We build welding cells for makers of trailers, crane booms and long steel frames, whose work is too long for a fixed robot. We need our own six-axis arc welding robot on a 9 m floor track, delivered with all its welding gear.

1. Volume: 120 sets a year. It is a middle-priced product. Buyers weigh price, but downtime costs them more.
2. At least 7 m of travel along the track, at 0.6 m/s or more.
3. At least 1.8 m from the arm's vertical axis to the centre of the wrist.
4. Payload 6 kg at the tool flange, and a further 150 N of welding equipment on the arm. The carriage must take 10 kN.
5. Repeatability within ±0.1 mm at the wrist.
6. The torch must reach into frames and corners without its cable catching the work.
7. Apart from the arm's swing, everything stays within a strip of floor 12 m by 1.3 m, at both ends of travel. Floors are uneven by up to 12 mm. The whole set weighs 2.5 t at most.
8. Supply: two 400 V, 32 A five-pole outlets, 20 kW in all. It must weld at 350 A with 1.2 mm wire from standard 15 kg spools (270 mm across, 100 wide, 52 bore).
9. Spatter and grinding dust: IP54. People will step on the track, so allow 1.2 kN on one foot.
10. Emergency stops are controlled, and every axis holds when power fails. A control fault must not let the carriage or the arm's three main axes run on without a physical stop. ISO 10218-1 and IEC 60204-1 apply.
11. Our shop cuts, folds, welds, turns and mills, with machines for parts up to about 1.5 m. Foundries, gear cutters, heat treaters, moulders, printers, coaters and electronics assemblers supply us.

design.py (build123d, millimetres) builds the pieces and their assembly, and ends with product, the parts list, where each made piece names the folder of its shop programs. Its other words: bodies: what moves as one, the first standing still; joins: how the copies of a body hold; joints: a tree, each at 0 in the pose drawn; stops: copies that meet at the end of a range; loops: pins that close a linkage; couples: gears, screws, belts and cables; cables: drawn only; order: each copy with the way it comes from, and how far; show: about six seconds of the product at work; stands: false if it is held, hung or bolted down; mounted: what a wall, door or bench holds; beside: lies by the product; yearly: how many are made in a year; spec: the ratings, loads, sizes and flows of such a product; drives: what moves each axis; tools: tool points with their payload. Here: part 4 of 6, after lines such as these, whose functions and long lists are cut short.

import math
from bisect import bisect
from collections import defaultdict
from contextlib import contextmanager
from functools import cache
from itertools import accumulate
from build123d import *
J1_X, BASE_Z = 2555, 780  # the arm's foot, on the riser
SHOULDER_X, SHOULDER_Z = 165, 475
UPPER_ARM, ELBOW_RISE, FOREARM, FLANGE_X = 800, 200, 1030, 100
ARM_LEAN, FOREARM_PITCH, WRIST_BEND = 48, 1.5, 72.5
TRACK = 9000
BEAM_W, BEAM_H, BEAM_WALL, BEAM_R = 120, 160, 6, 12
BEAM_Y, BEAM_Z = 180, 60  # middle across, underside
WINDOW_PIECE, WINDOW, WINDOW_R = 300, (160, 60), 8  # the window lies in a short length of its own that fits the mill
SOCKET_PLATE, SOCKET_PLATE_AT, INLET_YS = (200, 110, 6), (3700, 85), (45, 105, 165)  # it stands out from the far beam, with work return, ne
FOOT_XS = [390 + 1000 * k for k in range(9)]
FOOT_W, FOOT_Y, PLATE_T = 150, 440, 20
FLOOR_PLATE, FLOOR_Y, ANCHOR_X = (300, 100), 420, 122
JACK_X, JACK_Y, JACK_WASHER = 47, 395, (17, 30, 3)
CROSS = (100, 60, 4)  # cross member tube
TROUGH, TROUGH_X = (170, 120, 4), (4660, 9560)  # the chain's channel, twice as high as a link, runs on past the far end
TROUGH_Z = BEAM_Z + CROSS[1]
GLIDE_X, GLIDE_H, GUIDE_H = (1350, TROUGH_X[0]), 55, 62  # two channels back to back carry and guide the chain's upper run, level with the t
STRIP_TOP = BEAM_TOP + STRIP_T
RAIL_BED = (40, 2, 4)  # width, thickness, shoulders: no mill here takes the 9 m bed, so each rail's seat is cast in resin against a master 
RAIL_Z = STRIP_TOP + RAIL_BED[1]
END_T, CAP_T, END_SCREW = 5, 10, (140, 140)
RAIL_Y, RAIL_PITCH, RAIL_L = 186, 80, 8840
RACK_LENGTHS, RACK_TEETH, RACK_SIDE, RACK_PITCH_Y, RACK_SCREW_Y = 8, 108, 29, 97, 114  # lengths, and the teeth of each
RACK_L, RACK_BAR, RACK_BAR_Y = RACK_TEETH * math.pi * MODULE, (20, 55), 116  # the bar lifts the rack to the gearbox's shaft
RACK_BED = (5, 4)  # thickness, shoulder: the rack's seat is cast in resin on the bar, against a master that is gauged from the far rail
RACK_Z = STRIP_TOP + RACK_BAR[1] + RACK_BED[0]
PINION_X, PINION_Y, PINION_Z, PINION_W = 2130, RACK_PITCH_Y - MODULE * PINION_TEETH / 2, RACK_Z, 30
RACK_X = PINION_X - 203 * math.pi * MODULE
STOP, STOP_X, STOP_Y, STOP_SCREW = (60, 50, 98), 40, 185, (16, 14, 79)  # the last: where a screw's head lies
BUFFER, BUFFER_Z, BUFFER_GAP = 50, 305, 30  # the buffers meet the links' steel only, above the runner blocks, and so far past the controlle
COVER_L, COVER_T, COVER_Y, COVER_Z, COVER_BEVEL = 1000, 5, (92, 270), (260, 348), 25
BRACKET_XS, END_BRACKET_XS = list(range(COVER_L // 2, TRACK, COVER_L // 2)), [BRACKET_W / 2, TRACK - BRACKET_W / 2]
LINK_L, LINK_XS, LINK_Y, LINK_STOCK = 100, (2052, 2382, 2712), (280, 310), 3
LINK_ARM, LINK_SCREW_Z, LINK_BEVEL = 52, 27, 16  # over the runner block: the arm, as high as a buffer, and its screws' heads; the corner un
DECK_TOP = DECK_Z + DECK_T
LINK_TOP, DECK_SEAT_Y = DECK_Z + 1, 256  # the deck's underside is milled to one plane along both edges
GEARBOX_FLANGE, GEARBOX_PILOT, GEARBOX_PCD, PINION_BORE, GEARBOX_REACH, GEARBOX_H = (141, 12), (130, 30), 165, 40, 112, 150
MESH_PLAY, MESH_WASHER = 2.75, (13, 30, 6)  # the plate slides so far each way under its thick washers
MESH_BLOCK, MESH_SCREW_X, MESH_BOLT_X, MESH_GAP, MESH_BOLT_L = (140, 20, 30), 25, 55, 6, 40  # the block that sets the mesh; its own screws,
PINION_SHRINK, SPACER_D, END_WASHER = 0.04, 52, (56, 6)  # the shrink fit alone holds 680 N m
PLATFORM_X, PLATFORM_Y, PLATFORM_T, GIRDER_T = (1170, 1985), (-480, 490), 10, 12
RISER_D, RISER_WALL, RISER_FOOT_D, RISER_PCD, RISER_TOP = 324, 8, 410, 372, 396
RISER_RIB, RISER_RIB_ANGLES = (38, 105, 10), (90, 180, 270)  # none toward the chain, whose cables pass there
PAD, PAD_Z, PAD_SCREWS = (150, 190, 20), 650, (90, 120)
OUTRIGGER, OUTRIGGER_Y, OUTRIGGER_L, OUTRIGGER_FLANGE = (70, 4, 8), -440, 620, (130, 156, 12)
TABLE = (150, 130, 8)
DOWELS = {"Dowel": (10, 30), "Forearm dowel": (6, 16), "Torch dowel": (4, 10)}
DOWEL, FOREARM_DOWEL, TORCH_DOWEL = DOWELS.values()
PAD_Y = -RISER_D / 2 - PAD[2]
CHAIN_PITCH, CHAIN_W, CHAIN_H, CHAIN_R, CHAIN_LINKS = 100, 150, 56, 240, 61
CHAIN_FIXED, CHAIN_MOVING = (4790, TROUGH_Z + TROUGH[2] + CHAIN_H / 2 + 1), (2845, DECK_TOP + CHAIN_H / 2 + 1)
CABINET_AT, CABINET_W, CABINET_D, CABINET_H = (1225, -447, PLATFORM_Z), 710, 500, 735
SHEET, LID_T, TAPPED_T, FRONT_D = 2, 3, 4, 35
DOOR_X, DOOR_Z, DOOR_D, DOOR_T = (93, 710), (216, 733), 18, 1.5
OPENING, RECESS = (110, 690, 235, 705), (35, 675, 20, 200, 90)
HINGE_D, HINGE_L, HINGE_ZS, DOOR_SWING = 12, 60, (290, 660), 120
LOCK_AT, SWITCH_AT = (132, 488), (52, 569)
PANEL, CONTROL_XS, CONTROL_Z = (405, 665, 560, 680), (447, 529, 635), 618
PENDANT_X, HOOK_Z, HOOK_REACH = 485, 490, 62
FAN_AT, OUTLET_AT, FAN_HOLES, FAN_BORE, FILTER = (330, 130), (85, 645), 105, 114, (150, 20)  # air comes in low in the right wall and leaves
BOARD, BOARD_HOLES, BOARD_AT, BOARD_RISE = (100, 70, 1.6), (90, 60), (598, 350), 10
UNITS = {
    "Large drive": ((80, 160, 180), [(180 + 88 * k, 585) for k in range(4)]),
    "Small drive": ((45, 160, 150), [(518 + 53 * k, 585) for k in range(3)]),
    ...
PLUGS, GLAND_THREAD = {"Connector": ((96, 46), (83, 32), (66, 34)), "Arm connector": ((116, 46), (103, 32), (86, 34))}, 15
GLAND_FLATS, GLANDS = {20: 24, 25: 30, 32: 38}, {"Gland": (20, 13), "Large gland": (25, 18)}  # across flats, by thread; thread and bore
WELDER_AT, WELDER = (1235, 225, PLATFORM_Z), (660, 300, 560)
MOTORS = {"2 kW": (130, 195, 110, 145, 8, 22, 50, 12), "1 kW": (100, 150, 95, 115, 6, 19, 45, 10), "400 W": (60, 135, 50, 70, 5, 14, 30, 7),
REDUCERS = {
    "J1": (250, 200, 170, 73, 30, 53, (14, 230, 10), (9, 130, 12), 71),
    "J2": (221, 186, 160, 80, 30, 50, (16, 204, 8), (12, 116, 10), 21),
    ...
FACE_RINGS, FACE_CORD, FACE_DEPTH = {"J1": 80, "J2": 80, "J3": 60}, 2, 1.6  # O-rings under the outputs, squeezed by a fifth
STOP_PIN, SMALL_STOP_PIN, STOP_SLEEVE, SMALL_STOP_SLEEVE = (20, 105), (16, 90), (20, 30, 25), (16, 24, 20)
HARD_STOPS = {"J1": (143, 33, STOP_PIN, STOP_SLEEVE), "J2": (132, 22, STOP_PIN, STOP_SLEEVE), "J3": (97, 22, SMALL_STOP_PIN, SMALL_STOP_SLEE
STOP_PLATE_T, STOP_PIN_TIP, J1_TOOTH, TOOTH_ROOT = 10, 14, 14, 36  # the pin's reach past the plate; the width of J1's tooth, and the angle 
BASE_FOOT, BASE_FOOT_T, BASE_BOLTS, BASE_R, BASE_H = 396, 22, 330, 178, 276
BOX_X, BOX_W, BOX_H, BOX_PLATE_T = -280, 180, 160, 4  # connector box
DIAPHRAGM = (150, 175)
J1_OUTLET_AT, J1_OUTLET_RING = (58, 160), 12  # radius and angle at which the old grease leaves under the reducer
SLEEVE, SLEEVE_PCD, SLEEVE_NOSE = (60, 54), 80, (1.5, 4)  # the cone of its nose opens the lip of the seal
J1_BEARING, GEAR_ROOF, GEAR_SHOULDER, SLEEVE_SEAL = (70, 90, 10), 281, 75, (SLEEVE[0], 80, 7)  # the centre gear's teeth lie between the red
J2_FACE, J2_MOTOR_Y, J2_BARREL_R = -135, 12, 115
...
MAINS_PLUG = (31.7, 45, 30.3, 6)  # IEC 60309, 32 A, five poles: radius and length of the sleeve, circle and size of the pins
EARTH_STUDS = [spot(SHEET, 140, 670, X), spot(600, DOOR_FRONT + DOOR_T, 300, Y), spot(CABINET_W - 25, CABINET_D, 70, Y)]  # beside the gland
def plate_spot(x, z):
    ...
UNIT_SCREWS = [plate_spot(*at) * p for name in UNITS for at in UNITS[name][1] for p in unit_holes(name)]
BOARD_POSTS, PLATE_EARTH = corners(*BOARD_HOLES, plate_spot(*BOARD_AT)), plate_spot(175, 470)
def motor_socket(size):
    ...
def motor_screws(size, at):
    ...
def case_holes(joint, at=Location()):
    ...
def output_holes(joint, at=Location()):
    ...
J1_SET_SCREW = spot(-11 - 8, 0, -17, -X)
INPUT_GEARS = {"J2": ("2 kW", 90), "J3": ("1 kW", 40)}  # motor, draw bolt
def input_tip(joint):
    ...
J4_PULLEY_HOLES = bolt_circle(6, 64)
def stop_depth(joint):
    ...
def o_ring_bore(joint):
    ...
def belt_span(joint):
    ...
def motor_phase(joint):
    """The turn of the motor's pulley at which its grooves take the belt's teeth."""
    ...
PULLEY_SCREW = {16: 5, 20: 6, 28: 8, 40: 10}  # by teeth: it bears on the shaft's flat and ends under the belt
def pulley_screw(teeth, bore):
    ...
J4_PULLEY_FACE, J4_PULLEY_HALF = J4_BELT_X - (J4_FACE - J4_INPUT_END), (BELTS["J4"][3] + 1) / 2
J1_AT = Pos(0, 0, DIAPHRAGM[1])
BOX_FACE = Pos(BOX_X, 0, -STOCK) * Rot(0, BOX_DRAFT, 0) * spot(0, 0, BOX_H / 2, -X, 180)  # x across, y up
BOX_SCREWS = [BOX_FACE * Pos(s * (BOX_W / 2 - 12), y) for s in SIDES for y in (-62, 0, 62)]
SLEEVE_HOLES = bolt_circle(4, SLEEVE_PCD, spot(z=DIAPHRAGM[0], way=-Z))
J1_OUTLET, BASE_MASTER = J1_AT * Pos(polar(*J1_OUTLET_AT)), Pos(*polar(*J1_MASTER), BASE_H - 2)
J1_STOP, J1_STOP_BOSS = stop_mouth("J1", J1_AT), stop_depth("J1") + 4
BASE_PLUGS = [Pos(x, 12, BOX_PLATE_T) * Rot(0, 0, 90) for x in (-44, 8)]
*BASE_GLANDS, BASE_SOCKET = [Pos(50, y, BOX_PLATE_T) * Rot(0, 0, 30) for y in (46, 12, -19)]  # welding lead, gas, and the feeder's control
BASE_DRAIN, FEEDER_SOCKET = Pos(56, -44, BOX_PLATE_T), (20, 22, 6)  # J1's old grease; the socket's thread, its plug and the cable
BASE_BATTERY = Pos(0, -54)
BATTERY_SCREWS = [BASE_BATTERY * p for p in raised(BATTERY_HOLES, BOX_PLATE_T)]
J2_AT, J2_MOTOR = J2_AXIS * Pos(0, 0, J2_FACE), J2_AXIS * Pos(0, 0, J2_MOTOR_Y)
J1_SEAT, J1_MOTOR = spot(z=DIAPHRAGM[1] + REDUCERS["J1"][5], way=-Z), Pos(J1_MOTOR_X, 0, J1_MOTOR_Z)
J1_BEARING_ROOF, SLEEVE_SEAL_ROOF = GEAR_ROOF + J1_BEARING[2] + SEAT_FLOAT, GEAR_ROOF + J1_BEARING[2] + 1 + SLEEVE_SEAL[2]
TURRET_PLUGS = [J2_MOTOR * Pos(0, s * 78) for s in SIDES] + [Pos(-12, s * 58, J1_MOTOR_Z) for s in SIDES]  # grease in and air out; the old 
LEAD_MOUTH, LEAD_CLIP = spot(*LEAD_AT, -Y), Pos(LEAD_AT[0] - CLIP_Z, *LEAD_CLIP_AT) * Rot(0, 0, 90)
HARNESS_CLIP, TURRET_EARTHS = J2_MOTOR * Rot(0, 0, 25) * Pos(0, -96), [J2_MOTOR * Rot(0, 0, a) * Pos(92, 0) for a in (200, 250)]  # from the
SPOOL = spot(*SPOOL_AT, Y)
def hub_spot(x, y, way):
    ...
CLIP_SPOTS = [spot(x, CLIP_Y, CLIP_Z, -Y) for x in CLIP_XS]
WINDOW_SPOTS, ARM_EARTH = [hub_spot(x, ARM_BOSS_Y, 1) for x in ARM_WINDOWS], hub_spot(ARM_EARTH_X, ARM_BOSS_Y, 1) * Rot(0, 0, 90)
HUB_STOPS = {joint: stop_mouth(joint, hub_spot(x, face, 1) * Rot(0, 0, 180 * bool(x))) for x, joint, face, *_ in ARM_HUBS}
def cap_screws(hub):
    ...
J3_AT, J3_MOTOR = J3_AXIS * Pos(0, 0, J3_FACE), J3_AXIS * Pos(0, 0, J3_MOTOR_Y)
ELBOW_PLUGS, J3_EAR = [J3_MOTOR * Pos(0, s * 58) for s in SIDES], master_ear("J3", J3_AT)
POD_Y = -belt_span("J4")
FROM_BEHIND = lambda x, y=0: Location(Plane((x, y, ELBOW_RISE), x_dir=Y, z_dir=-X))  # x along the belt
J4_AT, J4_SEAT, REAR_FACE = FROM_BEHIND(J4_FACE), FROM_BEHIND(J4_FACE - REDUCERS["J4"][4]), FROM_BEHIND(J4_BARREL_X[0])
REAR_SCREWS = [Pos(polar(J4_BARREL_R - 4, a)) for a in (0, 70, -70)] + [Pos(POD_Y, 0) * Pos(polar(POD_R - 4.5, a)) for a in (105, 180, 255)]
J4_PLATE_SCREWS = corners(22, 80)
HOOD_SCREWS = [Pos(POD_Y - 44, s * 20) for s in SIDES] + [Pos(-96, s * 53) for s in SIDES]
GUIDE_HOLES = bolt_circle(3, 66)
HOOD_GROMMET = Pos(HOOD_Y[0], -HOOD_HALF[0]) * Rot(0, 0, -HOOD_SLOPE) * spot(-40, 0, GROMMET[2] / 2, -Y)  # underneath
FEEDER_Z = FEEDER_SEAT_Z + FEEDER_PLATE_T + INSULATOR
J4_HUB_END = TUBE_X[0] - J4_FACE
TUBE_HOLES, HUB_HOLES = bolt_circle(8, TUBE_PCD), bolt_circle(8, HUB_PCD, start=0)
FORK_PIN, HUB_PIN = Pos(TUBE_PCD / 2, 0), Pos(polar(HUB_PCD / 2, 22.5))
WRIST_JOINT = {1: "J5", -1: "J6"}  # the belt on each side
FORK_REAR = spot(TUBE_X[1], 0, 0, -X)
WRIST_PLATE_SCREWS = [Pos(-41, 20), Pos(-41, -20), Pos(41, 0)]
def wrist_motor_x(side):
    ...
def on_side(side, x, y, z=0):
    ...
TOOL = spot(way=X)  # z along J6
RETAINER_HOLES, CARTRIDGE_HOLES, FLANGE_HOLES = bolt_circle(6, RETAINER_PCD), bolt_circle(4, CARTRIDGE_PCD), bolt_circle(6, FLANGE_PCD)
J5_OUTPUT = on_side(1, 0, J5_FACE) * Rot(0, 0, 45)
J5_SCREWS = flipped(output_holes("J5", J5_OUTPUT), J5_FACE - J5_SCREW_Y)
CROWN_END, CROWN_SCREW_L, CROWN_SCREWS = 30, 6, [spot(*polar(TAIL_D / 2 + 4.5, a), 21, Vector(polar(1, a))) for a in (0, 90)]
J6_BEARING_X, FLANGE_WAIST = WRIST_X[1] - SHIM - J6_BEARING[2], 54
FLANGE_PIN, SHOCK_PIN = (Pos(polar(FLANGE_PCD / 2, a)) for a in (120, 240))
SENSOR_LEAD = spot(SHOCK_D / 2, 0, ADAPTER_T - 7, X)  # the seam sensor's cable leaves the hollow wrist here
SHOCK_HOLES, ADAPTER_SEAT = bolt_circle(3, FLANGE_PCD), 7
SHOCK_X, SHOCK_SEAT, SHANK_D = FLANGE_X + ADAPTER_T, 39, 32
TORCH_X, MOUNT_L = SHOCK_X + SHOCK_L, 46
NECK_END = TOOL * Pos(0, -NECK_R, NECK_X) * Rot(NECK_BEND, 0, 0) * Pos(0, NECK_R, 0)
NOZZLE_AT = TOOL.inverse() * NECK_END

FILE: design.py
CLAMP_BOLTS = [Pos(s * CLAMP_HOLES / 2, 0, NECK_CLAMP[1]) for s in SIDES]
CLAMP_HALVES = [spot(z=CLAMP_X, way=X * s) for s in SIDES]
SENSOR_X = NECK_CLAMP[1] + SENSOR_PLATE_T
SENSOR_AT = NOZZLE_AT * Pos(SENSOR_X, 0, NOZZLE_L + STICK_OUT - STAND_OFF)  # the middle of one edge of its window face
SENSOR_HOLES = [spot(z=z, way=-X) for z in (-12, -39)]


def make_neck_clamp():
    """One half; the screws draw the two together on the neck."""
    length, high, width = NECK_CLAMP
    with BuildPart() as half:
        prism(centred(length, width, 3), 0.4, high)
        disc(NECK_D, -width, width, spot(way=Y), CUT)
        holes(CLAMP_BOLTS, CLEAR[6], high)
        holes(CLAMP_BOLTS, 11, 2)
    return half.part


def make_sensor_plate():
    """It lies on the clamp and reaches down beside the neck's bend."""
    face, half, low = CLAMP_HALVES[1], NECK_CLAMP[0] / 2, NECK_CLAMP[2] / 2
    with BuildPart() as plate:
        prism(outline((-half, -low, 4), (half, -low, 4), (34, 36, 10), (9, 78, 6), (-10, 67, 6), (-half, low, 10)), NECK_CLAMP[1], SENSOR_X, Plane(face))
        holes([face * p for p in raised(CLAMP_BOLTS, SENSOR_PLATE_T)], 6, SENSOR_PLATE_T)  # M6
        holes([SENSOR_AT * p for p in raised(SENSOR_HOLES, SENSOR_PLATE_T)], CLEAR[4], SENSOR_PLATE_T)
    return plate.part


def make_seam_sensor():
    """The line laser looks along the nozzle, 34 ahead of the wire; the camera's axis crosses it level with the wire's tip"""
    (length, width, height), camera = SENSOR, LASER_X + STAND_OFF * math.tan(math.radians(CAMERA_ANGLE))
    with BuildPart() as sensor:
        block(0, length, -width / 2, width / 2, -height, 0, 3)
        block(0, 1.5, 3 - width / 2, width / 2 - 3, 0, 30)  # spatter shield
        for x in (LASER_X, camera):
            block(x - 6, x + 6, -10, 10, -2, 0, 2, CUT)  # windows
        holes(SENSOR_HOLES, 4, 8)
    return sensor.part


def make_nozzle():
    """Gas nozzle, contact tip and wire."""
    with BuildPart() as nozzle:
        turned([(0, 0), (13, 0), (13, NOZZLE_L - 22), (10, NOZZLE_L), (8, NOZZLE_L), (8, NOZZLE_L - 25), (3, NOZZLE_L - 25), (3, NOZZLE_L), (0.6, NOZZLE_L), (0.6, NOZZLE_L + STICK_OUT), (0, NOZZLE_L + STICK_OUT)])
    return nozzle.part


# ======== Fasteners
@cache
def make_screw(kind, m, length):
    """ISO 4762 cap, ISO 7380 button, ISO 4017 hexagon, ISO 4026 set and pan head tapping screws."""
    head, socket = {2.9: (5.6, 2), 3: (5.5, 2.5), 4: (7, 3), 5: (8.5, 4), 6: (10, 5), 8: (13, 6), 10: (16, 8), 12: (18, 10), 16: (24, 14)}[m]
    with BuildPart() as screw:
        disc(m, -length, 0)
        if kind == "ISO4762":
            disc(head, 0, m)
            prism(hexagon(socket), 0.45 * m, m, mode=CUT)
        elif kind == "ISO4017":
            prism(hexagon(head), 0, 0.625 * m)
        elif kind == "ISO4026":
            prism(hexagon(m / 2), -0.4 * m, 0, mode=CUT)
        else:
            turned([(0, 0), (0.95 * m, 0), (0.95 * m, 0.1 * m), (0.8 * m, 0.33 * m), (0.42 * m, 0.55 * m), (0, 0.55 * m)])
            prism(hexagon(0.6 * m), 0.2 * m, m, mode=CUT)
    return screw.part


@cache
def make_nut(m):
    flats, height = (GLAND_FLATS[m], 5) if m in GLAND_FLATS else {4: (7, 3.2), 5: (8, 4.7), 6: (10, 5.2), 8: (13, 6.8), 10: (16, 8.4), 16: (24, 14.8)}[m]
    with BuildPart() as nut:
        prism(hexagon(flats), 0, height)
        disc(m, 0, height, mode=CUT)
    return nut.part


def make_stud():
    with BuildPart() as stud:
        disc(16, -90, 0)
    return stud.part


def make_dowel(d, length):
    with BuildPart() as dowel:
        disc(d, 0, length)
    return dowel.part


# ======== Layout: every copy with its place and its body, in the order of assembly
# Screws at reducers, rails and rack are of class 12.9, the others 8.8. All get thread locker; grease plugs, the flanges of the J1 to J3 motors, the J5 reducer, the pinion cartridge and the belt covers get sealant.
PLACES, BODIES, JOINS, STEPS = defaultdict(list), defaultdict(list), [], [[]]
SCREW_NAMES, SCREWS, NUTS = {"ISO4762": "Cap screw", "ISO7380": "Button screw", "ISO4017": "Hexagon bolt", "ISO4026": "Set screw", "TAPPING": "Tapping screw"}, {}, {5, 8}
numbers = lambda v: [round(c, 6) + 0 for c in v]
point = lambda at, *p: numbers((at * Pos(*p or (0, 0, 0))).position)
heading = lambda at, way=Z: numbers((at * Pos(way)).position - at.position)


def lay(name, body, *places):
    """Notes copies of a piece, and gives their names."""
    first = len(PLACES[name])
    PLACES[name] += places
    names = [f"{name}-{first + k + 1}" for k in range(len(places))]
    BODIES[body] += names
    return names


def put(names, way, travel, at=Location(), **how):
    STEPS[-1].append({"put": names, "from": heading(at, way), "travel": travel, **how})
    return names


def put_by(names, *moves, at=Location()):
    STEPS[-1].append({"put": names, "path": [heading(at, move) for move in moves]})
    return names


def fit(name, body, *places, way=Z, travel=250):
    """Copies that come in along a direction of their own: one step for each direction in the product."""
    names, steps = lay(name, body, *places), defaultdict(list)
    for copy, place in zip(names, places):
        steps[tuple(heading(place, way))].append(copy)
    for direction, copies in steps.items():
        put(copies, Vector(direction), travel)
    return names


def screw(body, frame, places, m, length, kind="ISO4762", aside=0):
    """aside: each leaves along its own x, once it has come out so far."""
    name = f"{SCREW_NAMES[kind]} {'M' * (kind != 'TAPPING')}{m}x{length}"
    SCREWS[name] = (kind, m, length)
    if aside:
        return [put_by(lay(name, body, frame * p), Z * aside, X * 100, at=frame * p) for p in places]
    return fit(name, body, *[frame * p for p in places], travel=length + 5)


def nut(body, frame, places, m, travel=15):
    NUTS.add(m)
    return fit(f"Nut M{m}", body, *[frame * p for p in places], travel=travel)


def join(how, these, those):
    """Each of these to the one of those in its turn."""
    JOINS.extend([a, those[k * len(those) // len(these)], how] for k, a in enumerate(these))
    return these


@contextmanager
def group(name, *moves, at=Location()):
    """What is built aside, and then comes in by these moves, counted from its place outward."""
    STEPS.append([])
    yield
    steps = STEPS.pop()
    STEPS[-1].append({"group": name, "steps": steps})
    put_by(["@" + name], *moves, at=at)


WORLD, TURNS = Location(), [Rot(0, 0, 180), Location()]  # near side, far side
upright = lambda x, y, z, s=1: Location(Plane((x, y, z), x_dir=Y * s, z_dir=X * s))  # a plate across the track


SOCKET_PLATE_PLACE = upright(SOCKET_PLATE_AT[0], BEAM_Y + BEAM_W / 2, SOCKET_PLATE_AT[1])
INLET_PLACES = [SOCKET_PLATE_PLACE * p for p in INLET_HOLES]
BED_EARTH = spot(TROUGH_X[0] - 160, TROUGH[2] - TROUGH[0] / 2, TROUGH_Z + 25, Y)  # inside the glide channel


def lay_bed():
    feet = [Pos(x, 0) * turn for x in FOOT_XS for turn in TURNS]
    fit("Floor plate", "floor", *[foot * Pos(0, FLOOR_Y) for foot in feet])
    fit("Anchor", "floor", *[foot * Pos(s * ANCHOR_X, FLOOR_Y, PLATE_T) for foot in feet for s in SIDES])
    jacks = [foot * Pos(s * JACK_X, JACK_Y) for foot in feet for s in SIDES]
    fit("Levelling stud", "floor", *raised(jacks, 92))
    lower_washers = raised(jacks, BEAM_Z - PLATE_T - JACK_WASHER[2])
    nut("floor", WORLD, raised(lower_washers, -14.8), 16, 80)
    fit("Washer M16", "floor", *lower_washers, travel=80)
    with group("bed", Z * 300):
        plates = fit("Foot plate", "floor", *[Pos(x, 0, BEAM_Z - PLATE_T) for x in FOOT_XS])
        mid, half = BEAM_Z + BEAM_H / 2, TRACK / 2
        lengths = [("Beam", 0, -1), ("Window piece", half, -1), ("Short beam", half + WINDOW_PIECE, -1), ("Beam", 0, 1), ("Beam", half, 1)]
        near_a, window, near_b, far_a, far_b = [fit(name, "floor", Pos(x, s * BEAM_Y, mid)) for name, x, s in lengths]
        join("weld", near_a + near_b, window), join("weld", far_a, far_b)
        members = fit("Cross member", "floor", *[Pos(x, BEAM_Y - BEAM_W / 2, BEAM_Z + CROSS[1] / 2) for x in FOOT_XS])
        for s, first, second, name in ((-1, near_a, near_b, "Near strip"), (1, far_a, far_b, "Far strip")):
            beams = [(first if x < half else second)[0] for x in FOOT_XS]
            gussets = fit("Gusset", "floor", *[upright(x - s * PLATE_T / 2, s * (BEAM_Y + BEAM_W / 2), BEAM_Z, s) for x in FOOT_XS], way=Y)
            for pieces in (plates, members, gussets):
                join("weld", pieces, beams)
            join("weld", gussets, plates)
            for beam, x, out, letter, start in ((first, 0, -1, "A", 0), (second, TRACK - CAP_T, 1, "B", STRIP_JOINT)):
                join("weld", fit("Beam cap", "floor", upright(x + CAP_T * (s < 0), s * BEAM_Y, mid, s), way=Z * (s * out)), beam)
                join("weld", fit(f"{name} {letter}", "floor", Pos(start, 0, STRIP_TOP)), beam)
        for k, letter in enumerate("AB"):
            join("weld", fit("Rack bar", "floor", Pos(RACK_X + k * RACK_BAR_L, RACK_BAR_Y, RACK_Z - RACK_BED[0])), [f"Far strip {letter}-1"])
        join("weld", fit("Socket plate", "floor", SOCKET_PLATE_PLACE, way=X), far_a)
        trough = put(lay("Trough", "floor", Pos(TROUGH_X[0], 0, TROUGH_Z)), Z, 250)
        glide = put(lay("Glide channel", "floor", spot(GLIDE_X[0], 0, TROUGH_Z + GLIDE_H, -Z)), Z, 250)
        guide = put(lay("Guide channel", "floor", Pos(GLIDE_X[0], 0, TROUGH_Z + GLIDE_H)), Z, 250)
        join("weld", guide + trough, glide)
        for piece, (start, end) in ((trough, TROUGH_X), (glide, GLIDE_X)):
            join("weld", [m for m, x in zip(members, FOOT_XS) if start < x < end], piece)
        join("weld", fit("Earth stud", "floor", BED_EARTH, way=Y), glide)
    fit("Washer M16", "floor", *raised(jacks, BEAM_Z), travel=50)
    nut("floor", WORLD, raised(jacks, BEAM_Z + JACK_WASHER[2]), 16, 50)
    for name, at in zip(INLETS, INLET_PLACES):
        fit(name, "floor", *flipped([at], SOCKET_PLATE[2]))
        nut("floor", WORLD, [at], INLETS[name][0])


def lay_stops(end):
    stops = [Pos(0, s * STOP_Y, STRIP_TOP) * end for s in SIDES]
    fit("Stop block", "floor", *stops)
    screw("floor", WORLD, [stop * p for stop in stops for p in raised(STOP_HOLES, STOP_SCREW[2])], 10, 90)
    fit("Buffer", "floor", *[stop * spot(STOP[0] / 2, 0, BUFFER_Z - STRIP_TOP, X) for stop in stops], travel=40)


def lay_brackets(name, xs):
    brackets = [Pos(x, 0) * turn for x in xs for turn in TURNS]
    fit(name, "floor", *brackets)
    screw("floor", WORLD, [bracket * p for bracket in brackets for p in BRACKET_HOLES], 6, 16)


def lay_covers(start, end):
    covers = [Pos(x, 0) * turn for x in range(start + COVER_L // 2, end, COVER_L) for turn in TURNS]
    fit("Cover", "floor", *covers)
    screw("floor", WORLD, [cover * p for cover in covers for p in COVER_HOLES], 5, 10, "ISO7380")


def lay_guides():
    rails = [Pos(TRACK / 2, s * RAIL_Y, RAIL_Z) for s in SIDES]
    for at, name in zip(rails, ("Near", "Far")):
        bed = lay("Rail bed", "floor", at)
        STEPS[-1].append({"put": bed, "in_place": "poured"})
        join("glue", [f"{name} strip {letter}-1" for letter in "AB"], bed)
    fit("Rail", "floor", *rails)
    screw("floor", WORLD, raised(strip_holes(-1)["rail"][1] + strip_holes(1)["rail"][1], RAIL_BED[1] + 14), 8, 25)
    bed = lay("Rack bed", "floor", Pos(RACK_X, RACK_BAR_Y, RACK_Z))
    STEPS[-1].append({"put": bed, "in_place": "poured"})
    join("glue", ["Rack bar-1", "Rack bar-2"], bed)
    rack = Pos(RACK_X, RACK_PITCH_Y, RACK_Z)
    fit("Rack", "floor", rack)
    screw("floor", rack, raised(RACK_SCREWS, -10), 8, 40)
    lay_brackets("Cover bracket", BRACKET_XS)
    lay_stops(STOP_ENDS[1])
    lay_brackets("End bracket", END_BRACKET_XS[1:])
    lay_covers(COVER_L, TRACK)
    for k, link in reversed(list(enumerate(LINKS))):
        with group(f"runner {k + 1}", -X * (link.position.X + 200)):
            runner = link * Pos(0, RAIL_Y, RAIL_Z)
            fit("Runner block", "carriage", runner)
            fit("Link", "carriage", link)
            screw("carriage", runner, raised(BLOCK_TAPS, LINK_SCREW_Z), 8, 35)
            fit("Grease elbow", "carriage", GREASE_ELBOWS[k], travel=15)
    lay_stops(STOP_ENDS[0])
    lay_brackets("End bracket", END_BRACKET_XS[:1])
    lay_covers(0, COVER_L)
    fit("End plate", "floor", upright(-END_T, 0, 0), way=-Z)
    fit("Far end plate", "floor", upright(TRACK, 0, 0), travel=700)
    screw("floor", WORLD, [spot(x, y, z, X * s) for x, s in ((-END_T, -1), (TRACK + END_T, 1)) for y, z in END_SCREWS], 8, 16, "ISO7380")


def lay_motor(size, body, joint, at, rotor_at=None):
    stator = lay("J1 motor" if joint == "J1" else f"Motor {size}", body, at)
    MOTOR_PARTS[joint] = put(stator + lay(f"Rotor {size}", f"{joint} rotor", rotor_at or at), Z, 250, at)
    AXES[f"{joint} rotor"], SOCKETS[joint] = (body, at), (body, at * motor_socket(size))


MOTOR_PARTS, AXES, SOCKETS = {}, {}, {}


def lay_carriage():
    with group("deck", -Y * 20, Z * 400):
        fit("Deck", "carriage", DECK)
        fit("Gearbox plate", "carriage", GEARBOX)
        fit("Thick washer", "carriage", *[GEARBOX * p for p in GEARBOX_PLATE_HOLES], travel=15)
        screw("carriage", GEARBOX, raised(GEARBOX_PLATE_HOLES, MESH_WASHER[2]), 12, 50)
        put(lay("Gearbox", "carriage", GEARBOX) + lay("Gearbox output", "track pinion", GEARBOX) + lay("Gearbox input", "track rotor", GEARBOX * Rot(0, 0, 45)), Z, 250)
        screw("carriage", GEARBOX, raised(GEARBOX_HOLES, GEARBOX_FLANGE[1]), 10, 30)
        pinion = Pos(PINION_X, PINION_Y, PINION_Z)
        fit("Pinion spacer", "track pinion", pinion * Pos(0, 0, PINION_W), way=-Z)
        join("press", fit("Pinion", "track pinion", pinion, way=-Z), ["Gearbox output-1"])
        fit("End washer", "track pinion", pinion * Pos(0, 0, -END_WASHER[1]), way=-Z)
        screw("track pinion", pinion, flipped([WORLD], END_WASHER[1]), 16, 35)
        put(lay("Felt axle", "carriage", FELT_AT) + lay("Felt wheel", "felt wheel", FELT_AT * Rot(0, 0, 90)), -Z, 60)
        fit("Push-in fitting", "carriage", GREASE_OUTLET, *flipped(GREASE_NIPPLES, DECK_TOP - LINK_TOP), travel=20)
        fit("Pinion guard", "carriage", WORLD, way=-Z)
        screw("carriage", WORLD, raised(GUARD_SCREWS, LID_T), 6, 10)
    screw("carriage", WORLD, DECK_SCREWS, 12, 45)
    fit("Grease nipple", "carriage", *GREASE_NIPPLES, travel=20)
    fit("Setting block", "carriage", MESH_AT)
    screw("carriage", MESH_AT, raised(MESH_SCREWS, MESH_BLOCK[2]), 10, 45)
    for k, p in enumerate(MESH_BOLTS):
        with group(f"setting bolt {k + 1}", -Y * 50):
            nut("carriage", MESH_AT, [p], 10)
            screw("carriage", MESH_AT, raised([p], MESH_BOLT_L - MESH_BLOCK[1] - MESH_GAP), 10, MESH_BOLT_L, "ISO4017")
    lay_motor("2 kW", "carriage", "track", GEARBOX * GEARBOX_MOTOR)
    screw("carriage", GEARBOX, motor_screws("2 kW", GEARBOX_MOTOR), 8, 25)
    with group("platform", Z * 300):
        platform = fit("Platform", "carriage", PLATFORM)
        join("weld", fit("Girder", "carriage", *[spot(LINK_XS[0], y, 0, -Y) for y in (-LINK_Y[1], LINK_Y[1] + GIRDER_T)], way=-Y), platform)
    screw("carriage", WORLD, [link * p for link in LINKS[:2] for p in raised(LINK_SIDE_HOLES, GIRDER_T)], 10, 25)
    fit("Lubricator", "carriage", LUBRICATOR_AT)
    foot, pad = Pos(J1_X, 0, DECK_TOP), spot(J1_X, PAD_Y, PAD_Z, -Y)
    with group("riser", Z * 300):
        ring = fit("Riser foot", "carriage", foot)
        tube = join("weld", fit("Riser tube", "carriage", foot * Pos(0, 0, PLATE_T)), ring)
        top = join("weld", fit("Riser top", "carriage", BASE), tube)
        ribs = fit("Riser rib", "carriage", *[foot * Rot(0, 0, a) * spot(RISER_D / 2, RISER_RIB[2] / 2, PLATE_T, -Y) for a in RISER_RIB_ANGLES], way=X)
        join("weld", ribs, ring), join("weld", ribs, tube)
        join("weld", fit("Riser pad", "carriage", pad), tube)
    screw("carriage", foot, raised(RISER_HOLES, PLATE_T), 16, 45, aside=50)
    join("press", fit("Dowel", "carriage", *[BASE * p for p in raised(BASE_PINS, -18)]), top)
    with group("outrigger", -Y * 200):
        flange = fit("Outrigger flange", "carriage", pad)
        stub = join("weld", fit("Outrigger stub", "carriage", Location(Plane((J1_X, OUTRIGGER_Y + STUB_L, PAD_Z), x_dir=-Y, z_dir=-Z)), way=X), flange)
        arm = join("weld", fit("Outrigger arm", "carriage", Pos(J1_X + OUTRIGGER_L, OUTRIGGER_Y, PAD_Z) * TURNS[0], way=-X), stub)
        join("weld", fit("Outrigger table", "carriage", Pos(J1_X + OUTRIGGER_L - TABLE[0] / 2, OUTRIGGER_Y, PAD_Z + OUTRIGGER[0] / 2)), arm)
    screw("carriage", pad, corners(*PAD_SCREWS, Pos(0, 0, OUTRIGGER_FLANGE[2])), 10, 30)
    join("press", fit("Tube plug", "carriage", spot(J1_X + OUTRIGGER_L, OUTRIGGER_Y, PAD_Z, X), travel=30), arm)


CHAIN = [Pos(x, 0, z) * Rot(0, slope, 0) for (x, z), slope in zip(chain_pins(), chain_slopes())]


def lay_chain():
    fixed, moving = Pos(CHAIN_FIXED[0], 0, CHAIN_FIXED[1]), Pos(CHAIN_MOVING[0], 0, CHAIN_MOVING[1])
    links = [lay("Chain link", f"chain {k + 1}", at)[0] for k, at in enumerate(CHAIN)]
    pins = lay("Chain pin", "chain pins", *[moving * on_side(s, 0, CHAIN_W / 2) for s in SIDES])
    for link in lay("Chain fixed end", "floor", fixed * Pos(-CHAIN_PITCH, 0)) + links + lay("Chain moving end", "carriage", moving * Rot(0, 180, 0)) + pins:
        STEPS[-1].append({"put": [link], "in_place": "opened"})  # it comes snapped together and is unrolled into the trough
    screw("floor", fixed, raised(CHAIN_END_HOLES, 4 - CHAIN_H / 2), 6, 16)
    nut("floor", Pos(CHAIN_FIXED[0], 0, TROUGH_Z), flipped(CHAIN_END_HOLES), 6)
    screw("carriage", WORLD, raised(CHAIN_SCREWS, 5), 6, 16)


def lay_earth_lug(body, at):
    fit("Earth lug", body, at, travel=30)
    screw(body, at, [Pos(0, 0, 2)], 4, 6)


def lay_plugs(name, frame, places):
    fit(name, "carriage", *[frame * p for p in places])
    screw("carriage", frame, [p for plug in places for p in raised(corners(*PLUGS[name][1], plug), 4)], 4, 8)


CONTROLS = ("Stop button", "Lamp", "Pendant socket")

def lay_cabinet():
    own = lambda *places: [CABINET * p for p in places]
    hinges = own(*[Pos(*HINGE_AT, z) for z in HINGE_ZS])
    with group("cabinet", Z * 300):
        floor = fit("Cabinet floor", "carriage", CABINET)
        front = join("weld", fit("Cabinet front", "carriage", CABINET), floor)
        tray = join("weld", fit("Connector tray", "carriage", CABINET, way=Y), floor)
        shell = join("weld", fit("Cabinet shell", "carriage", CABINET, way=Y), floor)
        join("weld", fit("Earth stud", "carriage", *own(*EARTH_STUDS[::2]), travel=20), shell)
        roof = join("weld", fit("Cabinet roof", "carriage", CABINET * Pos(0, 0, CABINET_H)), shell)
        join("weld", tray + shell + roof, front)
        join("weld", fit("Hinge pin", "carriage", *hinges, way=X, travel=40), front)  # the last weld; the empty cabinet is then coated
    screw("carriage", CABINET, raised(CABINET_FEET, LID_T), 8, 12, "ISO4017")
    fit("Eye bolt", "carriage", *own(*raised(EYE_HOLES, CABINET_H)), travel=20)
    for p in flipped(raised(EYE_HOLES, CABINET_H), LID_T):
        put_by(lay("Nut M8", "carriage", CABINET * p), -Z * 100, X * (CABINET_W / 2 - p.position.X), -Y * 600)
    put_by(lay("Fan", "carriage", *own(*raised(VENTS[:1], -SHEET))), -X * 150, Z * 300, -Y * 500)
    fit("Air filter", "carriage", *own(*VENTS))
    screw("carriage", CABINET, raised(FAN_SCREWS, 4), 4, 12, "ISO7380", aside=FILTER[1] + 15)
    screw("carriage", CABINET, raised(OUTLET_SCREWS, 4), 4, 12, "ISO7380")
    for p in flipped(OUTLET_SCREWS, SHEET):
        put_by(lay("Nut M4", "carriage", CABINET * p), -Y * 100, X * 150 - Z * 100, -Y * 600)
    put_by(lay("Earth bar", "carriage", CABINET * EARTH_BAR), X * 200, Z * 150, -Y * 300)
    screw("carriage", CABINET, EARTH_BAR_SCREWS + WALL_SCREWS, 5, 8, "ISO7380")
    for p in flipped(WALL_SCREWS, SHEET):
        _, y, z = p.position
        opening = RECESS if y < RECESS[4] and z < RECESS[3] else OPENING
        put_by(lay("Nut M5", "carriage", CABINET * p), X * 200, Z * (sum(opening[2:4]) / 2 - z), -Y * 600)
    fit("Large gland", "carriage", *own(MAINS_GLAND))
    nut("carriage", CABINET, flipped([MAINS_GLAND], SHEET), 25)
    put_by(lay("Battery pack", "carriage", *own(TRACK_BATTERY)), Y * 20, Z * 250, -Y * 400)
    screw("carriage", CABINET * TRACK_BATTERY, raised(BATTERY_HOLES, TAPPED_T), 4, 12, "ISO7380")
    switch = spot(SWITCH_AT[0], 0, SWITCH_AT[1], -Y)
    fit("Main switch", "carriage", *own(switch))
    put_by(lay("Main switch block", "carriage", *own(*raised([switch], -SHEET))), Y * 30, X * 150, -Y * 200)
    for name, plugs in CABINET_PLUG_SIZES.items():
        lay_plugs(name, CABINET, plugs)
    with group("mounting plate", -Y * 700):
        fit("Mounting plate", "carriage", CABINET)
        posts = [plate_spot(*p) for p in STANDOFF_XZ]
        fit("Standoff", "carriage", *own(*flipped(posts, TAPPED_T)))
        screw("carriage", CABINET, posts, 6, 12)
        for name, (_, middles) in UNITS.items():
            fit(name, "carriage", *own(*[plate_spot(*p) for p in middles]))
        screw("carriage", CABINET, raised(UNIT_SCREWS, 3), 4, 8)
        lay_earth_lug("carriage", CABINET * PLATE_EARTH)
        fit("Board post", "carriage", *own(*BOARD_POSTS))
        fit("Brake board", "carriage", *own(*raised([plate_spot(*BOARD_AT)], BOARD_RISE)))
        screw("carriage", CABINET, raised(BOARD_POSTS, BOARD_RISE + BOARD[2]), 3, 6)
    screw("carriage", CABINET, [spot(x, CABINET_D, z, Y) for x, z in STANDOFF_XZ], 6, 12, "ISO7380")
    with group("door", Z * 25, -Y * 300):  # it is coated and fitted out, and then hung on its pins
        door = fit("Door", "door", CABINET)
        join("weld", fit("Earth stud", "door", CABINET * EARTH_STUDS[1]), door)
        join("weld", fit("Hinge socket", "door", *hinges, way=X), door)
        fit("Control panel", "door", CABINET, way=-Y)
        fit("Pendant hook", "door", CABINET, way=-Y)
        screw("door", CABINET, raised(PANEL_SCREWS, SHEET) + raised(HOOK_SCREWS, LID_T), 4, 8, "ISO7380")
        nut("door", CABINET, flipped(PANEL_SCREWS + HOOK_SCREWS, DOOR_T), 4)
        for name, x in zip(CONTROLS, CONTROL_XS):
            fit(name, "door", *own(door_spot(x, CONTROL_Z, SHEET)))
            fit(f"{name} block", "door", *own(door_spot(x, CONTROL_Z, -DOOR_T)), way=-Z)
        put(lay("Lock body", "door", LOCK) + lay("Lock wing", "lock", LOCK), -Y, 60)
        nut("door", WORLD, flipped([LOCK], DOOR_T), 20, 40)
    fit("Lock tongue", "lock", LOCK, way=-Z, travel=10)  # with the door open
    seal = join("glue", lay("Door seal", "door", CABINET), door)
    STEPS[-1].append({"put": seal, "in_place": "wound"})  # off the roll, round the open door's rim
    join("rests", put_by(lay("Pendant", "door", *own(door_spot(PENDANT_X, HOOK_Z))), Z * 17, -Y * 100), ["Pendant hook-1"])
    fit("Welder", "carriage", Pos(WELDER_AT))
    screw("carriage", Pos(WELDER_AT), raised(WELDER_FEET, 4), 8, 12, "ISO4017")
    fit("Mains plug 32 A", "floor", *MAINS_PLUGS.values(), way=Y)


MAINS_PLUGS = {lane: spot(-250, y, MAINS_PLUG[0] + 6, X) for lane, y in (("cabinet", 200), ("power source", 290))}
LOCK = CABINET * door_spot(*LOCK_AT)
BASE = Pos(J1_X, 0, BASE_Z)
J1_OUTLET_FITTING = BASE * flipped([J1_OUTLET], DIAPHRAGM[1] - DIAPHRAGM[0])[0]
ARM = BASE * Pos(SHOULDER_X, 0, SHOULDER_Z) * Rot(0, -90 - ARM_LEAN, 0)
ELBOW = ARM * Pos(UPPER_ARM, 0) * Rot(0, 90 + ARM_LEAN - FOREARM_PITCH, 0)
FORE = ELBOW * Pos(0, 0, ELBOW_RISE)
WRIST = FORE * Pos(FOREARM, 0) * Rot(0, WRIST_BEND, 0)


def lay_face_ring(bore, body, at):
    """It is stuck to the reducer's output face with grease, and the piece with its recess follows."""
    fit(f"O-ring {bore}", body, at * Pos(0, 0, -FACE_DEPTH / 2), way=-Z, travel=60)


def lay_reducer(joint, case_body, case_at, output_body, output_at, *inputs):
    """An RV reducer comes from its output side, with its O-ring on, and is screwed from there."""
    _, _, _, _, f0, f1, (_, _, m), _, _ = REDUCERS[joint]
    with group(f"{joint} reducer", -Z * 150, at=case_at):
        put(lay(f"{joint} reducer case", case_body, case_at) + lay(f"{joint} reducer output", output_body, output_at) + list(inputs), Z, 100, case_at)
        fit(f"{joint} O-ring", case_body, case_at * Pos(0, 0, f1 + 7), travel=80)
        if joint == "J1":
            lay_bearing("J1 bearing", case_body, "Turret-1", "J1 centre gear", inputs[0], BASE * Pos(0, 0, GEAR_ROOF))
    plate = case_at * Pos(0, 0, f0 - STOP_PLATE_T)
    fit(f"{joint} stop plate", case_body, plate, way=-Z)
    screw(case_body, plate, flipped(case_holes(joint)), m, 40 if m == 6 else 45)
    lay_face_ring(FACE_RINGS[joint], output_body, output_at)


def lay_stop_pin(joint, body, casting, mouth):
    """The base's pin is pressed in from below, and its sleeve passes under the rim."""
    _, free, size, (_, _, length) = HARD_STOPS[joint]
    name = "Stop" if size == STOP_PIN else "Small stop"
    pin = join("press", fit(f"{name} pin", body, mouth * Pos(0, 0, -stop_depth(joint)), way=-Z if joint == "J1" else Z), casting)
    sleeve = lay(f"{name} sleeve", body, mouth * Pos(0, 0, free + (STOP_PLATE_T - length) / 2))
    join("press", put_by(sleeve, Z * (STOP_PIN_TIP + (STOP_PLATE_T + length) / 2 + 2), -X * 60, Z * 100, at=mouth), pin)


def lay_rv_motor(joint, body, casting, at):
    size, bolt = INPUT_GEARS[joint]
    join("press", fit("Input seal", body, *flipped([at], 12), way=-Z, travel=40), casting)
    with group(f"{joint} motor", Z * 200, at=at):
        lay_motor(size, body, joint, at * Rot(0, 0, SOCKET_TURN[joint]), at)
        fit(f"{joint} input gear", f"{joint} rotor", at, way=-Z)
        screw(f"{joint} rotor", at, [input_tip(joint)], 6, bolt)
    screw(body, WORLD, motor_screws(size, at), MOTORS[size][4], 25 if joint == "J2" else 20)


def lay_bearing(name, outer, housing, inner, shaft, at, way=Z):
    """outer, inner: the bodies of the rings; shaft: the copy that the inner ring is pressed on; housing: the copy that the outer ring is set in with retaining compound, unless it is clamped."""
    ring = lay(f"{name} outer ring", outer, at)
    put((join("glue", ring, [housing]) if housing else ring) + join("press", lay(f"{name} inner ring", inner, at), [shaft]), way, 130, at)


def lay_pulley(teeth, bore, body, at):
    names = fit(f"Pulley {teeth}", body, at, travel=30)
    screw(body, at, [pulley_screw(teeth, bore)], 4, PULLEY_SCREW[teeth], "ISO4026")
    return names


BELT_PARTS, SOCKET_TURN = {}, {"J2": 180, "J3": 0, "J4": -90, "J5": -90, "J6": 90}


def lay_belt_motor(joint, size, plate, body, plate_at, belt_at, screws, m):
    """Motor, plate and pulley go in as one."""
    pulley_at = belt_at * Rot(0, 0, motor_phase(joint))
    drop = (plate_at.position - belt_at.position).length
    with group(f"{joint} motor", Z * 200, at=plate_at):
        fit(plate, body, plate_at)
        lay_motor(size, body, joint, plate_at * Rot(180, 0, 0) * Rot(0, 0, SOCKET_TURN[joint]), *flipped([pulley_at], drop))
        screw(body, WORLD, motor_screws(size, *flipped([plate_at])), m, 12)
        BELT_PARTS[joint] = lay_pulley(BELTS[joint][0], MOTORS[size][5], f"{joint} rotor", pulley_at)
    screw(body, plate_at, screws, m, 2 * m + 2)


def lay_belt(joint, body, at):
    STEPS[-1].append({"put": lay(f"{joint} belt", body, at), "in_place": "wound"})


def lay_base():
    with group("base and turret", Z * 300):
        with group("turret", Z * 300):
            turret = fit("Turret", "turret", BASE)
            join("press", fit("Sleeve seal", "turret", BASE * spot(z=SLEEVE_SEAL_ROOF, way=-Z), travel=100) + fit("Lead bush", "turret", BASE * LEAD_MOUTH, travel=100), turret)
            lay_reducer("J1", "turret", BASE * J1_AT, "carriage", BASE * J1_AT, *lay("J1 centre gear", "J1 centre gear", BASE * J1_AT))
            lay_face_ring(J1_OUTLET_RING, "carriage", BASE * J1_OUTLET)
        with group("base", -Z * 50, -X * 12, -Z * 200):  # a step aside takes its rim past the stop plate's tooth
            lay_stop_pin("J1", "carriage", fit("Base", "carriage", BASE), BASE * J1_STOP)
        screw("carriage", BASE, flipped(output_holes("J1", J1_AT), DIAPHRAGM[1] - DIAPHRAGM[0]), 12, 45)
        fit(f"O-ring {SLEEVE[0]}", "carriage", BASE * Pos(0, 0, DIAPHRAGM[0] + FACE_DEPTH / 2), way=-Z)
        fit("Cable sleeve", "carriage", BASE * Pos(0, 0, DIAPHRAGM[0]), way=-Z, travel=350)
        screw("carriage", BASE, raised(SLEEVE_HOLES, 6), 5, 16)
        fit("Push-in fitting", "carriage", J1_OUTLET_FITTING, travel=20)
    screw("carriage", BASE, raised(BASE_HOLES, BASE_FOOT_T - 2), 16, 40)
    box = BASE * BOX_FACE
    with group("connector plate", Z * 100, at=box):
        fit("Connector plate", "carriage", box)
        lay_plugs("Arm connector", box, BASE_PLUGS)
        for name, at in zip(("Large gland", "Gland"), BASE_GLANDS):
            fit(name, "carriage", box * at)
            nut("carriage", box, flipped([at], BOX_PLATE_T), GLANDS[name][0])
        fit("Feeder socket", "carriage", box * BASE_SOCKET)
        nut("carriage", box, flipped([BASE_SOCKET], BOX_PLATE_T), FEEDER_SOCKET[0])
        fit("Drain coupling", "carriage", box * BASE_DRAIN)
        fit("Battery pack", "carriage", box * BASE_BATTERY, way=-Z)
        screw("carriage", box, BATTERY_SCREWS, 4, 12, "ISO7380")
    screw("carriage", BASE, raised(BOX_SCREWS, BOX_PLATE_T), 5, 12)
    motor = BASE * J1_MOTOR * TURNS[0]
    with group("J1 motor", Z * 300):
        lay_motor("2 kW", "turret", "J1", motor)
        fit("J1 pinion", "J1 rotor", motor, way=-Z)
        screw("J1 rotor", motor, [J1_SET_SCREW], 6, 8, "ISO4026")
    screw("turret", WORLD, motor_screws("2 kW", motor), 8, 25)
    lay_reducer("J2", "turret", BASE * J2_AT, "upper arm", ARM * hub_spot(0, J2_FACE, 1))
    lay_rv_motor("J2", "turret", turret, BASE * J2_MOTOR)
    fit("Grease plug", "turret", *[BASE * p for p in TURRET_PLUGS], travel=15)
    fit("Cable clip", "turret", BASE * HARNESS_CLIP, BASE * LEAD_CLIP)
    screw("turret", BASE, raised([HARNESS_CLIP, LEAD_CLIP], 2), 6, 10)
    for at in TURRET_EARTHS:
        lay_earth_lug("turret", BASE * at)


def lay_upper_arm():
    with group("upper arm", -Y * 250):
        arm = fit("Upper arm", "upper arm", ARM, way=-Y)
        join("press", fit("Window bush", "upper arm", *[ARM * p for p in WINDOW_SPOTS], travel=30), arm)
        for joint, mouth in HUB_STOPS.items():
            lay_stop_pin(joint, "upper arm", arm, ARM * mouth)
        lay_earth_lug("upper arm", ARM * ARM_EARTH)
    with group("elbow", Y * 200):
        elbow = fit("Elbow", "elbow", ELBOW)
        lay_reducer("J3", "elbow", ELBOW * J3_AT, "upper arm", ARM * hub_spot(UPPER_ARM, J3_FACE, 1))
    for hub, name, length in zip(ARM_HUBS, ("Shoulder cap", "Elbow cap"), (45, 40)):
        x, joint, _, _, floor, _, seat_y = hub
        ring = ARM * hub_spot(x, floor, -1)
        fit(f"{joint} clamp ring", "upper arm", ring)
        screw("upper arm", ring, raised(output_holes(joint), CLAMP_RING_T), REDUCERS[joint][7][2], length)
        fit("Grease plug", "upper arm", ring, travel=15)
        fit(name, "upper arm", ARM * hub_spot(x, seat_y, -1))
        screw("upper arm", ARM, raised(cap_screws(hub), 4), 4, 10)
    fit("Cable clip", "upper arm", *[ARM * p for p in CLIP_SPOTS])
    screw("upper arm", ARM, raised(CLIP_SPOTS, 2), 6, 10)
    lay_rv_motor("J3", "elbow", elbow, ELBOW * J3_MOTOR)
    fit("Grease plug", "elbow", *[ELBOW * p for p in ELBOW_PLUGS], travel=15)


HOOD = FORE * spot(POD_X[1], 0, 0, X)


def lay_j4():
    at, belt, hub = ELBOW * J4_AT, ELBOW * FROM_BEHIND(J4_BELT_X, POD_Y), FORE * spot(J4_FACE, 0, 0, X)
    put(lay("J4 reducer case", "elbow", at) + lay("J4 reducer output", "forearm", at) + lay("J4 wave generator", "J4 input", at), Z, 150, at)
    screw("elbow", at, raised(case_holes("J4"), REDUCERS["J4"][5]), 5, 20)
    with group("J4 hub", Z * 150, at=hub):
        shaft = fit("J4 hub", "forearm", hub)
        join("press", fit("Forearm dowel", "forearm", hub * HUB_PIN * Pos(0, 0, J4_HUB_END - FOREARM_DOWEL[1] / 2), travel=20), shaft)
        lay_bearing("J4 bearing", "elbow", "Elbow-1", "forearm", "J4 hub-1", FORE * spot(J4_BEARING_X, 0, 0, X), -Z)
    screw("forearm", hub, raised(output_holes("J4"), 10), 6, 20)
    pulley = fit("J4 pulley", "J4 input", ELBOW * FROM_BEHIND(J4_BELT_X))
    screw("J4 input", ELBOW * FROM_BEHIND(J4_BELT_X), raised(J4_PULLEY_HOLES, J4_PULLEY_HALF), 3, 25)
    lay_belt_motor("J4", "400 W", "J4 motor plate", "elbow", ELBOW * FROM_BEHIND(POD_X[0], POD_Y), belt, raised(J4_PLATE_SCREWS, J4_PLATE_T), 5)
    BELT_PARTS["J4"] += pulley
    with group("hood", Z * 250, at=HOOD):
        fit("Motor hood", "elbow", HOOD)
        fit("Grommet", "elbow", HOOD * HOOD_GROMMET, way=-Y, travel=30)
    screw("elbow", ELBOW * FROM_BEHIND(POD_X[0]), HOOD_SCREWS, 2.9, 19, "TAPPING")
    lay_belt("J4", "elbow", belt)
    rear = ELBOW * REAR_FACE * Pos(0, 0, REAR_COVER_T)
    fit("Rear cover", "elbow", ELBOW * REAR_FACE)
    screw("elbow", rear, REAR_SCREWS, 4, 12)
    fit("Cable guide", "elbow", rear)
    screw("elbow", rear, raised(GUIDE_HOLES, 4), 4, 8)


def wrist_belt(side):
    motor = Vector(wrist_motor_x(side), side * BELT_Y, WRIST_MOTOR_Z)
    return FORE * Location(Plane(motor, x_dir=Vector(FOREARM, motor.Y, 0) - motor, z_dir=Y * side))


def driven_pulley(side):
    return wrist_belt(side) * Pos(belt_span(WRIST_JOINT[side]), 0)


TORCH = WRIST * TOOL
along_tool = lambda z: TORCH * Pos(0, 0, z)


def lay_wrist():
    tube = FORE * spot(TUBE_X[0], 0, 0, X)
    with group("fork and tube", X * 250, at=FORE):
        fork = fit("Fork", "forearm", FORE, way=X)
        join("press", fit("Forearm dowel", "forearm", FORE * FORK_REAR * FORK_PIN * Pos(0, 0, -FOREARM_DOWEL[1] / 2), travel=20), fork)
        fit("Forearm tube", "forearm", tube, way=-Z)
        screw("forearm", FORE * FORK_REAR, raised(TUBE_HOLES, TUBE_FLANGE[1]), 5, 20)
    screw("forearm", tube, raised(HUB_HOLES, TUBE_FLANGE[1]), 5, 20, aside=25)
    with group("wrist", X * 200, at=WRIST):
        housing = fit("Wrist housing", "wrist", WRIST)
        join("press", fit("Tail seal", "wrist", along_tool(WRIST_X[0]), way=-Z), housing)
    case = FORE * on_side(1, FOREARM, J5_FACE)
    put(lay("J5 reducer case", "forearm", case) + lay("J5 reducer output", "wrist", WRIST * J5_OUTPUT) + lay("J5 wave generator", "J5 input", driven_pulley(1) * Pos(0, 0, J5_FACE - BELT_Y)), Z, 80, case)
    screw("forearm", case, raised(case_holes("J5"), REDUCERS["J5"][5]), 3, 12)
    screw("wrist", WRIST, J5_SCREWS, 4, 12)
    fit("Crown shim", "wrist", along_tool(J6_BEARING_X - SHIM), travel=30)
    with group("flange", Z * 150, at=TORCH):
        fit("Tool flange", "flange", TORCH)
        with group("retainer", -Z * 150, at=TORCH):
            retainer = fit("Bearing retainer", "wrist", along_tool(WRIST_X[1]))
            join("press", fit("Flange seal", "wrist", *flipped([along_tool(WRIST_X[1] + RETAINER_T)], LEAD_IN), way=-Z), retainer)
        fit("Crown shim", "wrist", along_tool(WRIST_X[1] - SHIM), way=-Z, travel=130)
        lay_bearing("J6 bearing", "wrist", None, "flange", "Tool flange-1", along_tool(J6_BEARING_X), -Z)
        fit("Bearing sleeve", "flange", along_tool(CROWN_END), way=-Z)
        join("press", fit("Crown wheel", "flange", TORCH, way=-Z), ["Tool flange-1"])
        screw("flange", TORCH, CROWN_SCREWS, 4, CROWN_SCREW_L, "ISO4026")
    screw("wrist", along_tool(WRIST_X[1] + RETAINER_T), RETAINER_HOLES, 3, 12)
    near, (inner, outer) = WRIST * on_side(-1, 0, 0), (-y for y in CARTRIDGE_Y)
    with group("cartridge", Z * 100, at=near):
        fit("Pinion cartridge", "wrist", near)
        lay_bearing("J5 bearing", "forearm", "Fork-1", "wrist", "Pinion cartridge-1", near * Pos(0, 0, outer - 2 - SUPPORT_BEARING[2]), -Z)
        pinion_bearing = lambda z: lay_bearing("Pinion bearing", "wrist", "Pinion cartridge-1", "J6 input", "Bevel pinion-1", near * Pos(0, 0, z))
        with group("bevel pinion", -Z * 100, at=near):  # each bearing is pressed on by its inner ring, with the pinion's collar on the anvil
            fit("Bevel pinion", "J6 input", driven_pulley(-1) * Pos(0, 0, -BELT_Y))
            fit("Pinion shim", "J6 input", near * Pos(0, 0, inner - SHIM), travel=60)
            pinion_bearing(inner)
        pinion_bearing(outer - PINION_BEARING[2])
    screw("wrist", near, raised(CARTRIDGE_HOLES, outer), 4, 30)
    fit("Spacer ring", "J6 input", near * Pos(0, 0, outer), travel=30)
    for side, cover, bore in ((-1, "Near belt cover", PINION_BEARING[0]), (1, "Far belt cover", 11)):
        joint, plate = WRIST_JOINT[side], FORE * on_side(side, wrist_motor_x(side), FORK_SEAT_Y, WRIST_MOTOR_Z)
        pulley = lay_pulley(BELTS[joint][1], bore, f"{joint} input", driven_pulley(side))
        lay_belt_motor(joint, "200 W", "Wrist motor plate", "forearm", plate, wrist_belt(side), raised(WRIST_PLATE_SCREWS, FORK_PLATE_T), 4)
        BELT_PARTS[joint] += pulley
        lay_belt(joint, "forearm", wrist_belt(side))
        fit(cover, "forearm", FORE, way=Y * side)
        screw("forearm", FORE, [on_side(side, x, COVER_SEAT_Y, z) for x, z in COVER_SCREWS], 4, 20)
    join("glue", fit("Wrist cap", "forearm", FORE * on_side(-1, FOREARM, CAP_Y)), ["Near belt cover-1"])


def lay_welding_gear():
    pin = lambda at, z: fit("Torch dowel", "flange", along_tool(z - TORCH_DOWEL[1] / 2) * at, travel=15)
    join("press", pin(FLANGE_PIN, FLANGE_X), ["Tool flange-1"])
    adapter = fit("Torch adapter", "flange", along_tool(FLANGE_X))
    screw("flange", along_tool(FLANGE_X + ADAPTER_SEAT), FLANGE_HOLES, 4, 12)
    join("press", fit("Cable bush", "flange", along_tool(FLANGE_X) * SENSOR_LEAD * Pos(0, 0, -15), travel=30) + pin(SHOCK_PIN, SHOCK_X), adapter)
    fit("Shock sensor", "flange", along_tool(SHOCK_X))
    screw("flange", along_tool(SHOCK_X + SHOCK_SEAT), SHOCK_HOLES, 5, 50)
    put(lay("Torch mount", "flange", along_tool(TORCH_X)) + lay("Torch neck", "flange", TORCH) + lay("Nozzle", "flange", WRIST * NECK_END), Z, 60, TORCH)
    join("clamp", fit("Neck clamp", "flange", *[TORCH * half for half in CLAMP_HALVES], travel=40), ["Torch neck-1"])
    with group("seam sensor", X * 100, at=TORCH):
        fit("Sensor plate", "flange", TORCH)
        fit("Seam sensor", "flange", TORCH * SENSOR_AT, way=X)
        screw("flange", TORCH * SENSOR_AT, raised(SENSOR_HOLES, SENSOR_PLATE_T), 4, 12)
    screw("flange", TORCH * CLAMP_HALVES[0], raised(CLAMP_BOLTS, -2), 6, 40)
    plate, feet = ELBOW * Pos(0, 0, FEEDER_SEAT_Z), [Pos(*p) for p in FEEDER_SCREWS]
    fit("Feeder plate", "elbow", plate)
    screw("elbow", plate, [Pos(*p, FEEDER_PLATE_T) for p in FEEDER_SEAT_SCREWS], 8, 20)
    with group("feeder", Z * 100, at=ELBOW):
        fit("Feeder", "elbow", ELBOW * Pos(0, 0, FEEDER_Z))
        fit("Insulator", "elbow", *[plate * p for p in raised(feet, FEEDER_PLATE_T)], way=-Z)
    screw("elbow", plate, flipped(feet), 8, 16)
    spool = BASE * SPOOL
    with group("spool bracket", Y * 300):
        fit("Spool bracket", "turret", BASE)
        put(lay("Spool spindle", "turret", spool) + lay("Spool drum", "spool", spool), Y, 60)
        nut("turret", spool, flipped([WORLD], SPOOL_PLATE_T), 16, 30)
        fit("Gland", "turret", BASE * Pos(CONDUIT_AT))
        nut("turret", BASE, flipped([Pos(CONDUIT_AT)], SPOOL_PLATE_T), 20)
    screw("turret", BASE, [Pos(*p, SPOOL_SEAT_Z + SPOOL_PLATE_T) for p in SPOOL_SCREWS], 8, 20)
    put(lay("Spool", "spool", spool * Pos(0, 0, 8)) + lay("Wire", "spool", spool * Pos(0, 0, 12)), Y, 200)
    fit("Spool nut", "spool", spool * Pos(0, 0, SPOOL_W + 8), travel=30)


for stage in (lay_bed, lay_guides, lay_carriage, lay_chain, lay_base, lay_upper_arm, lay_j4, lay_wrist, lay_welding_gear, lay_cabinet):
    stage()


def copies(name, piece):
    return [place * piece for place in PLACES[name]]


def screws(name):
    return copies(name, make_screw(*SCREWS[name]))


# ======== Pieces
RED, BLACK, GREY, YELLOW = "#96162f paint", "#1b1b1d paint", "#c9cbc8 paint", "#e6c01c paint"
STEEL, SHEET_STEEL, ALUMINIUM, IRON, CAST_ALUMINIUM, GEAR_STEEL, LAMINATE = "mild steel S235", "steel DC01", "aluminium 6061-T6", "ductile iron", "aluminium A356", "alloy steel 42CrMo4", "phenolic laminate"
MADE = [
    (STEEL, GREY, ["Floor plate", "Foot plate", "Beam", "Window piece", "Short beam", "Cross member", "Gusset", "Beam cap", "Near strip A", "Near strip B", "Far strip A", "Far strip B", "Rack bar", "Socket plate", "Trough", "Glide channel", "Guide channel",
                   "Link", "Deck", "Platform", "Girder", "Riser foot", "Riser tube", "Riser top", "Riser rib", "Riser pad", "Outrigger flange", "Outrigger stub", "Outrigger arm", "Outrigger table"]),
    (STEEL, YELLOW, ["End plate", "Far end plate", "Cover"]),
    (STEEL, BLACK, ["Spool bracket", "Feeder plate", "Connector plate", "Connector tray", "Pendant hook"]),
    (STEEL, "zinc steel", ["Stop block", "Gearbox plate", "Setting block", "Pinion spacer", "End washer", "Cover bracket", "End bracket", "Mounting plate", "J4 motor plate", "Wrist motor plate", "Sensor plate", "J2 clamp ring", "J3 clamp ring"]),
    (SHEET_STEEL, BLACK, ["Cabinet floor", "Cabinet roof", "Cabinet shell", "Cabinet front", "Control panel", "Pinion guard"]),
    (SHEET_STEEL, RED, ["Door"]),
    (IRON, BLACK, ["Base"]),
    (IRON, RED, ["Turret"]),
    (CAST_ALUMINIUM, RED, ["Upper arm", "Elbow", "Fork", "Near belt cover", "Far belt cover", "Wrist housing"]),
    (ALUMINIUM, RED, ["Shoulder cap", "Elbow cap", "J4 hub", "Forearm tube", "Rear cover", "Bearing retainer"]),
    (ALUMINIUM, "aluminium 6061-T6", ["J4 pulley", "Bearing sleeve"]),
    (LAMINATE, "#cfcabb plastic", ["Torch adapter"]),
    (ALUMINIUM, BLACK, ["Wrist cap"]),
    (GEAR_STEEL, "blackened steel", ["Pinion", "J1 pinion", "Tool flange", "Pinion cartridge", "Cable sleeve", "J1 stop plate", "J2 stop plate", "J3 stop plate", "Stop pin", "Small stop pin"]),
    ("acetal (POM)", "black plastic", ["Cable guide"]),
    ("ASA", "black plastic", ["Motor hood"]),
    ("FR4", "green plastic", ["Brake board"]),
]
PIECES = {name: {"folder": name.lower().replace(" ", "_"), "material": material, "finish": finish} for material, finish, names in MADE for name in names}

def buy(what, finish, parts, material=None):
    """One unit as it is sold. parts: its pieces, each with its grams and then its threads."""
    for name, (grams, *threads) in parts.items():
        PIECES[name] = {"bought": what, "finish": finish, "grams": grams, **({"material": material} if material else {}), **({"threads": sum(threads, [])} if threads else {})}


STEEL_LOOK, DARK, PLASTIC, HERE = "steel", "blackened steel", "black plastic", [Location()]
stud_thread = lambda m, length, at=Location(): tapped([at], m, length, True)
PIECES |= {name: {"bought": f"{kind} {name.split()[-1]}"} for name, (kind, _, _) in SCREWS.items()}
PIECES |= {f"Nut M{m}": {"bought": f"ISO4032 M{m}"} for m in NUTS - set(GLAND_FLATS)}
PIECES |= {"Levelling stud": {"bought": "ROD M16x90", "finish": DARK}, "Washer M16": {"bought": "ISO7089 M16"}} | {name: {"bought": f"ISO2338 {d}x{length}"} for name, (d, length) in DOWELS.items()}
PIECES |= {f"{joint} O-ring": {"bought": f"ORING {o_ring_bore(joint)}x3"} for joint in FACE_RINGS}
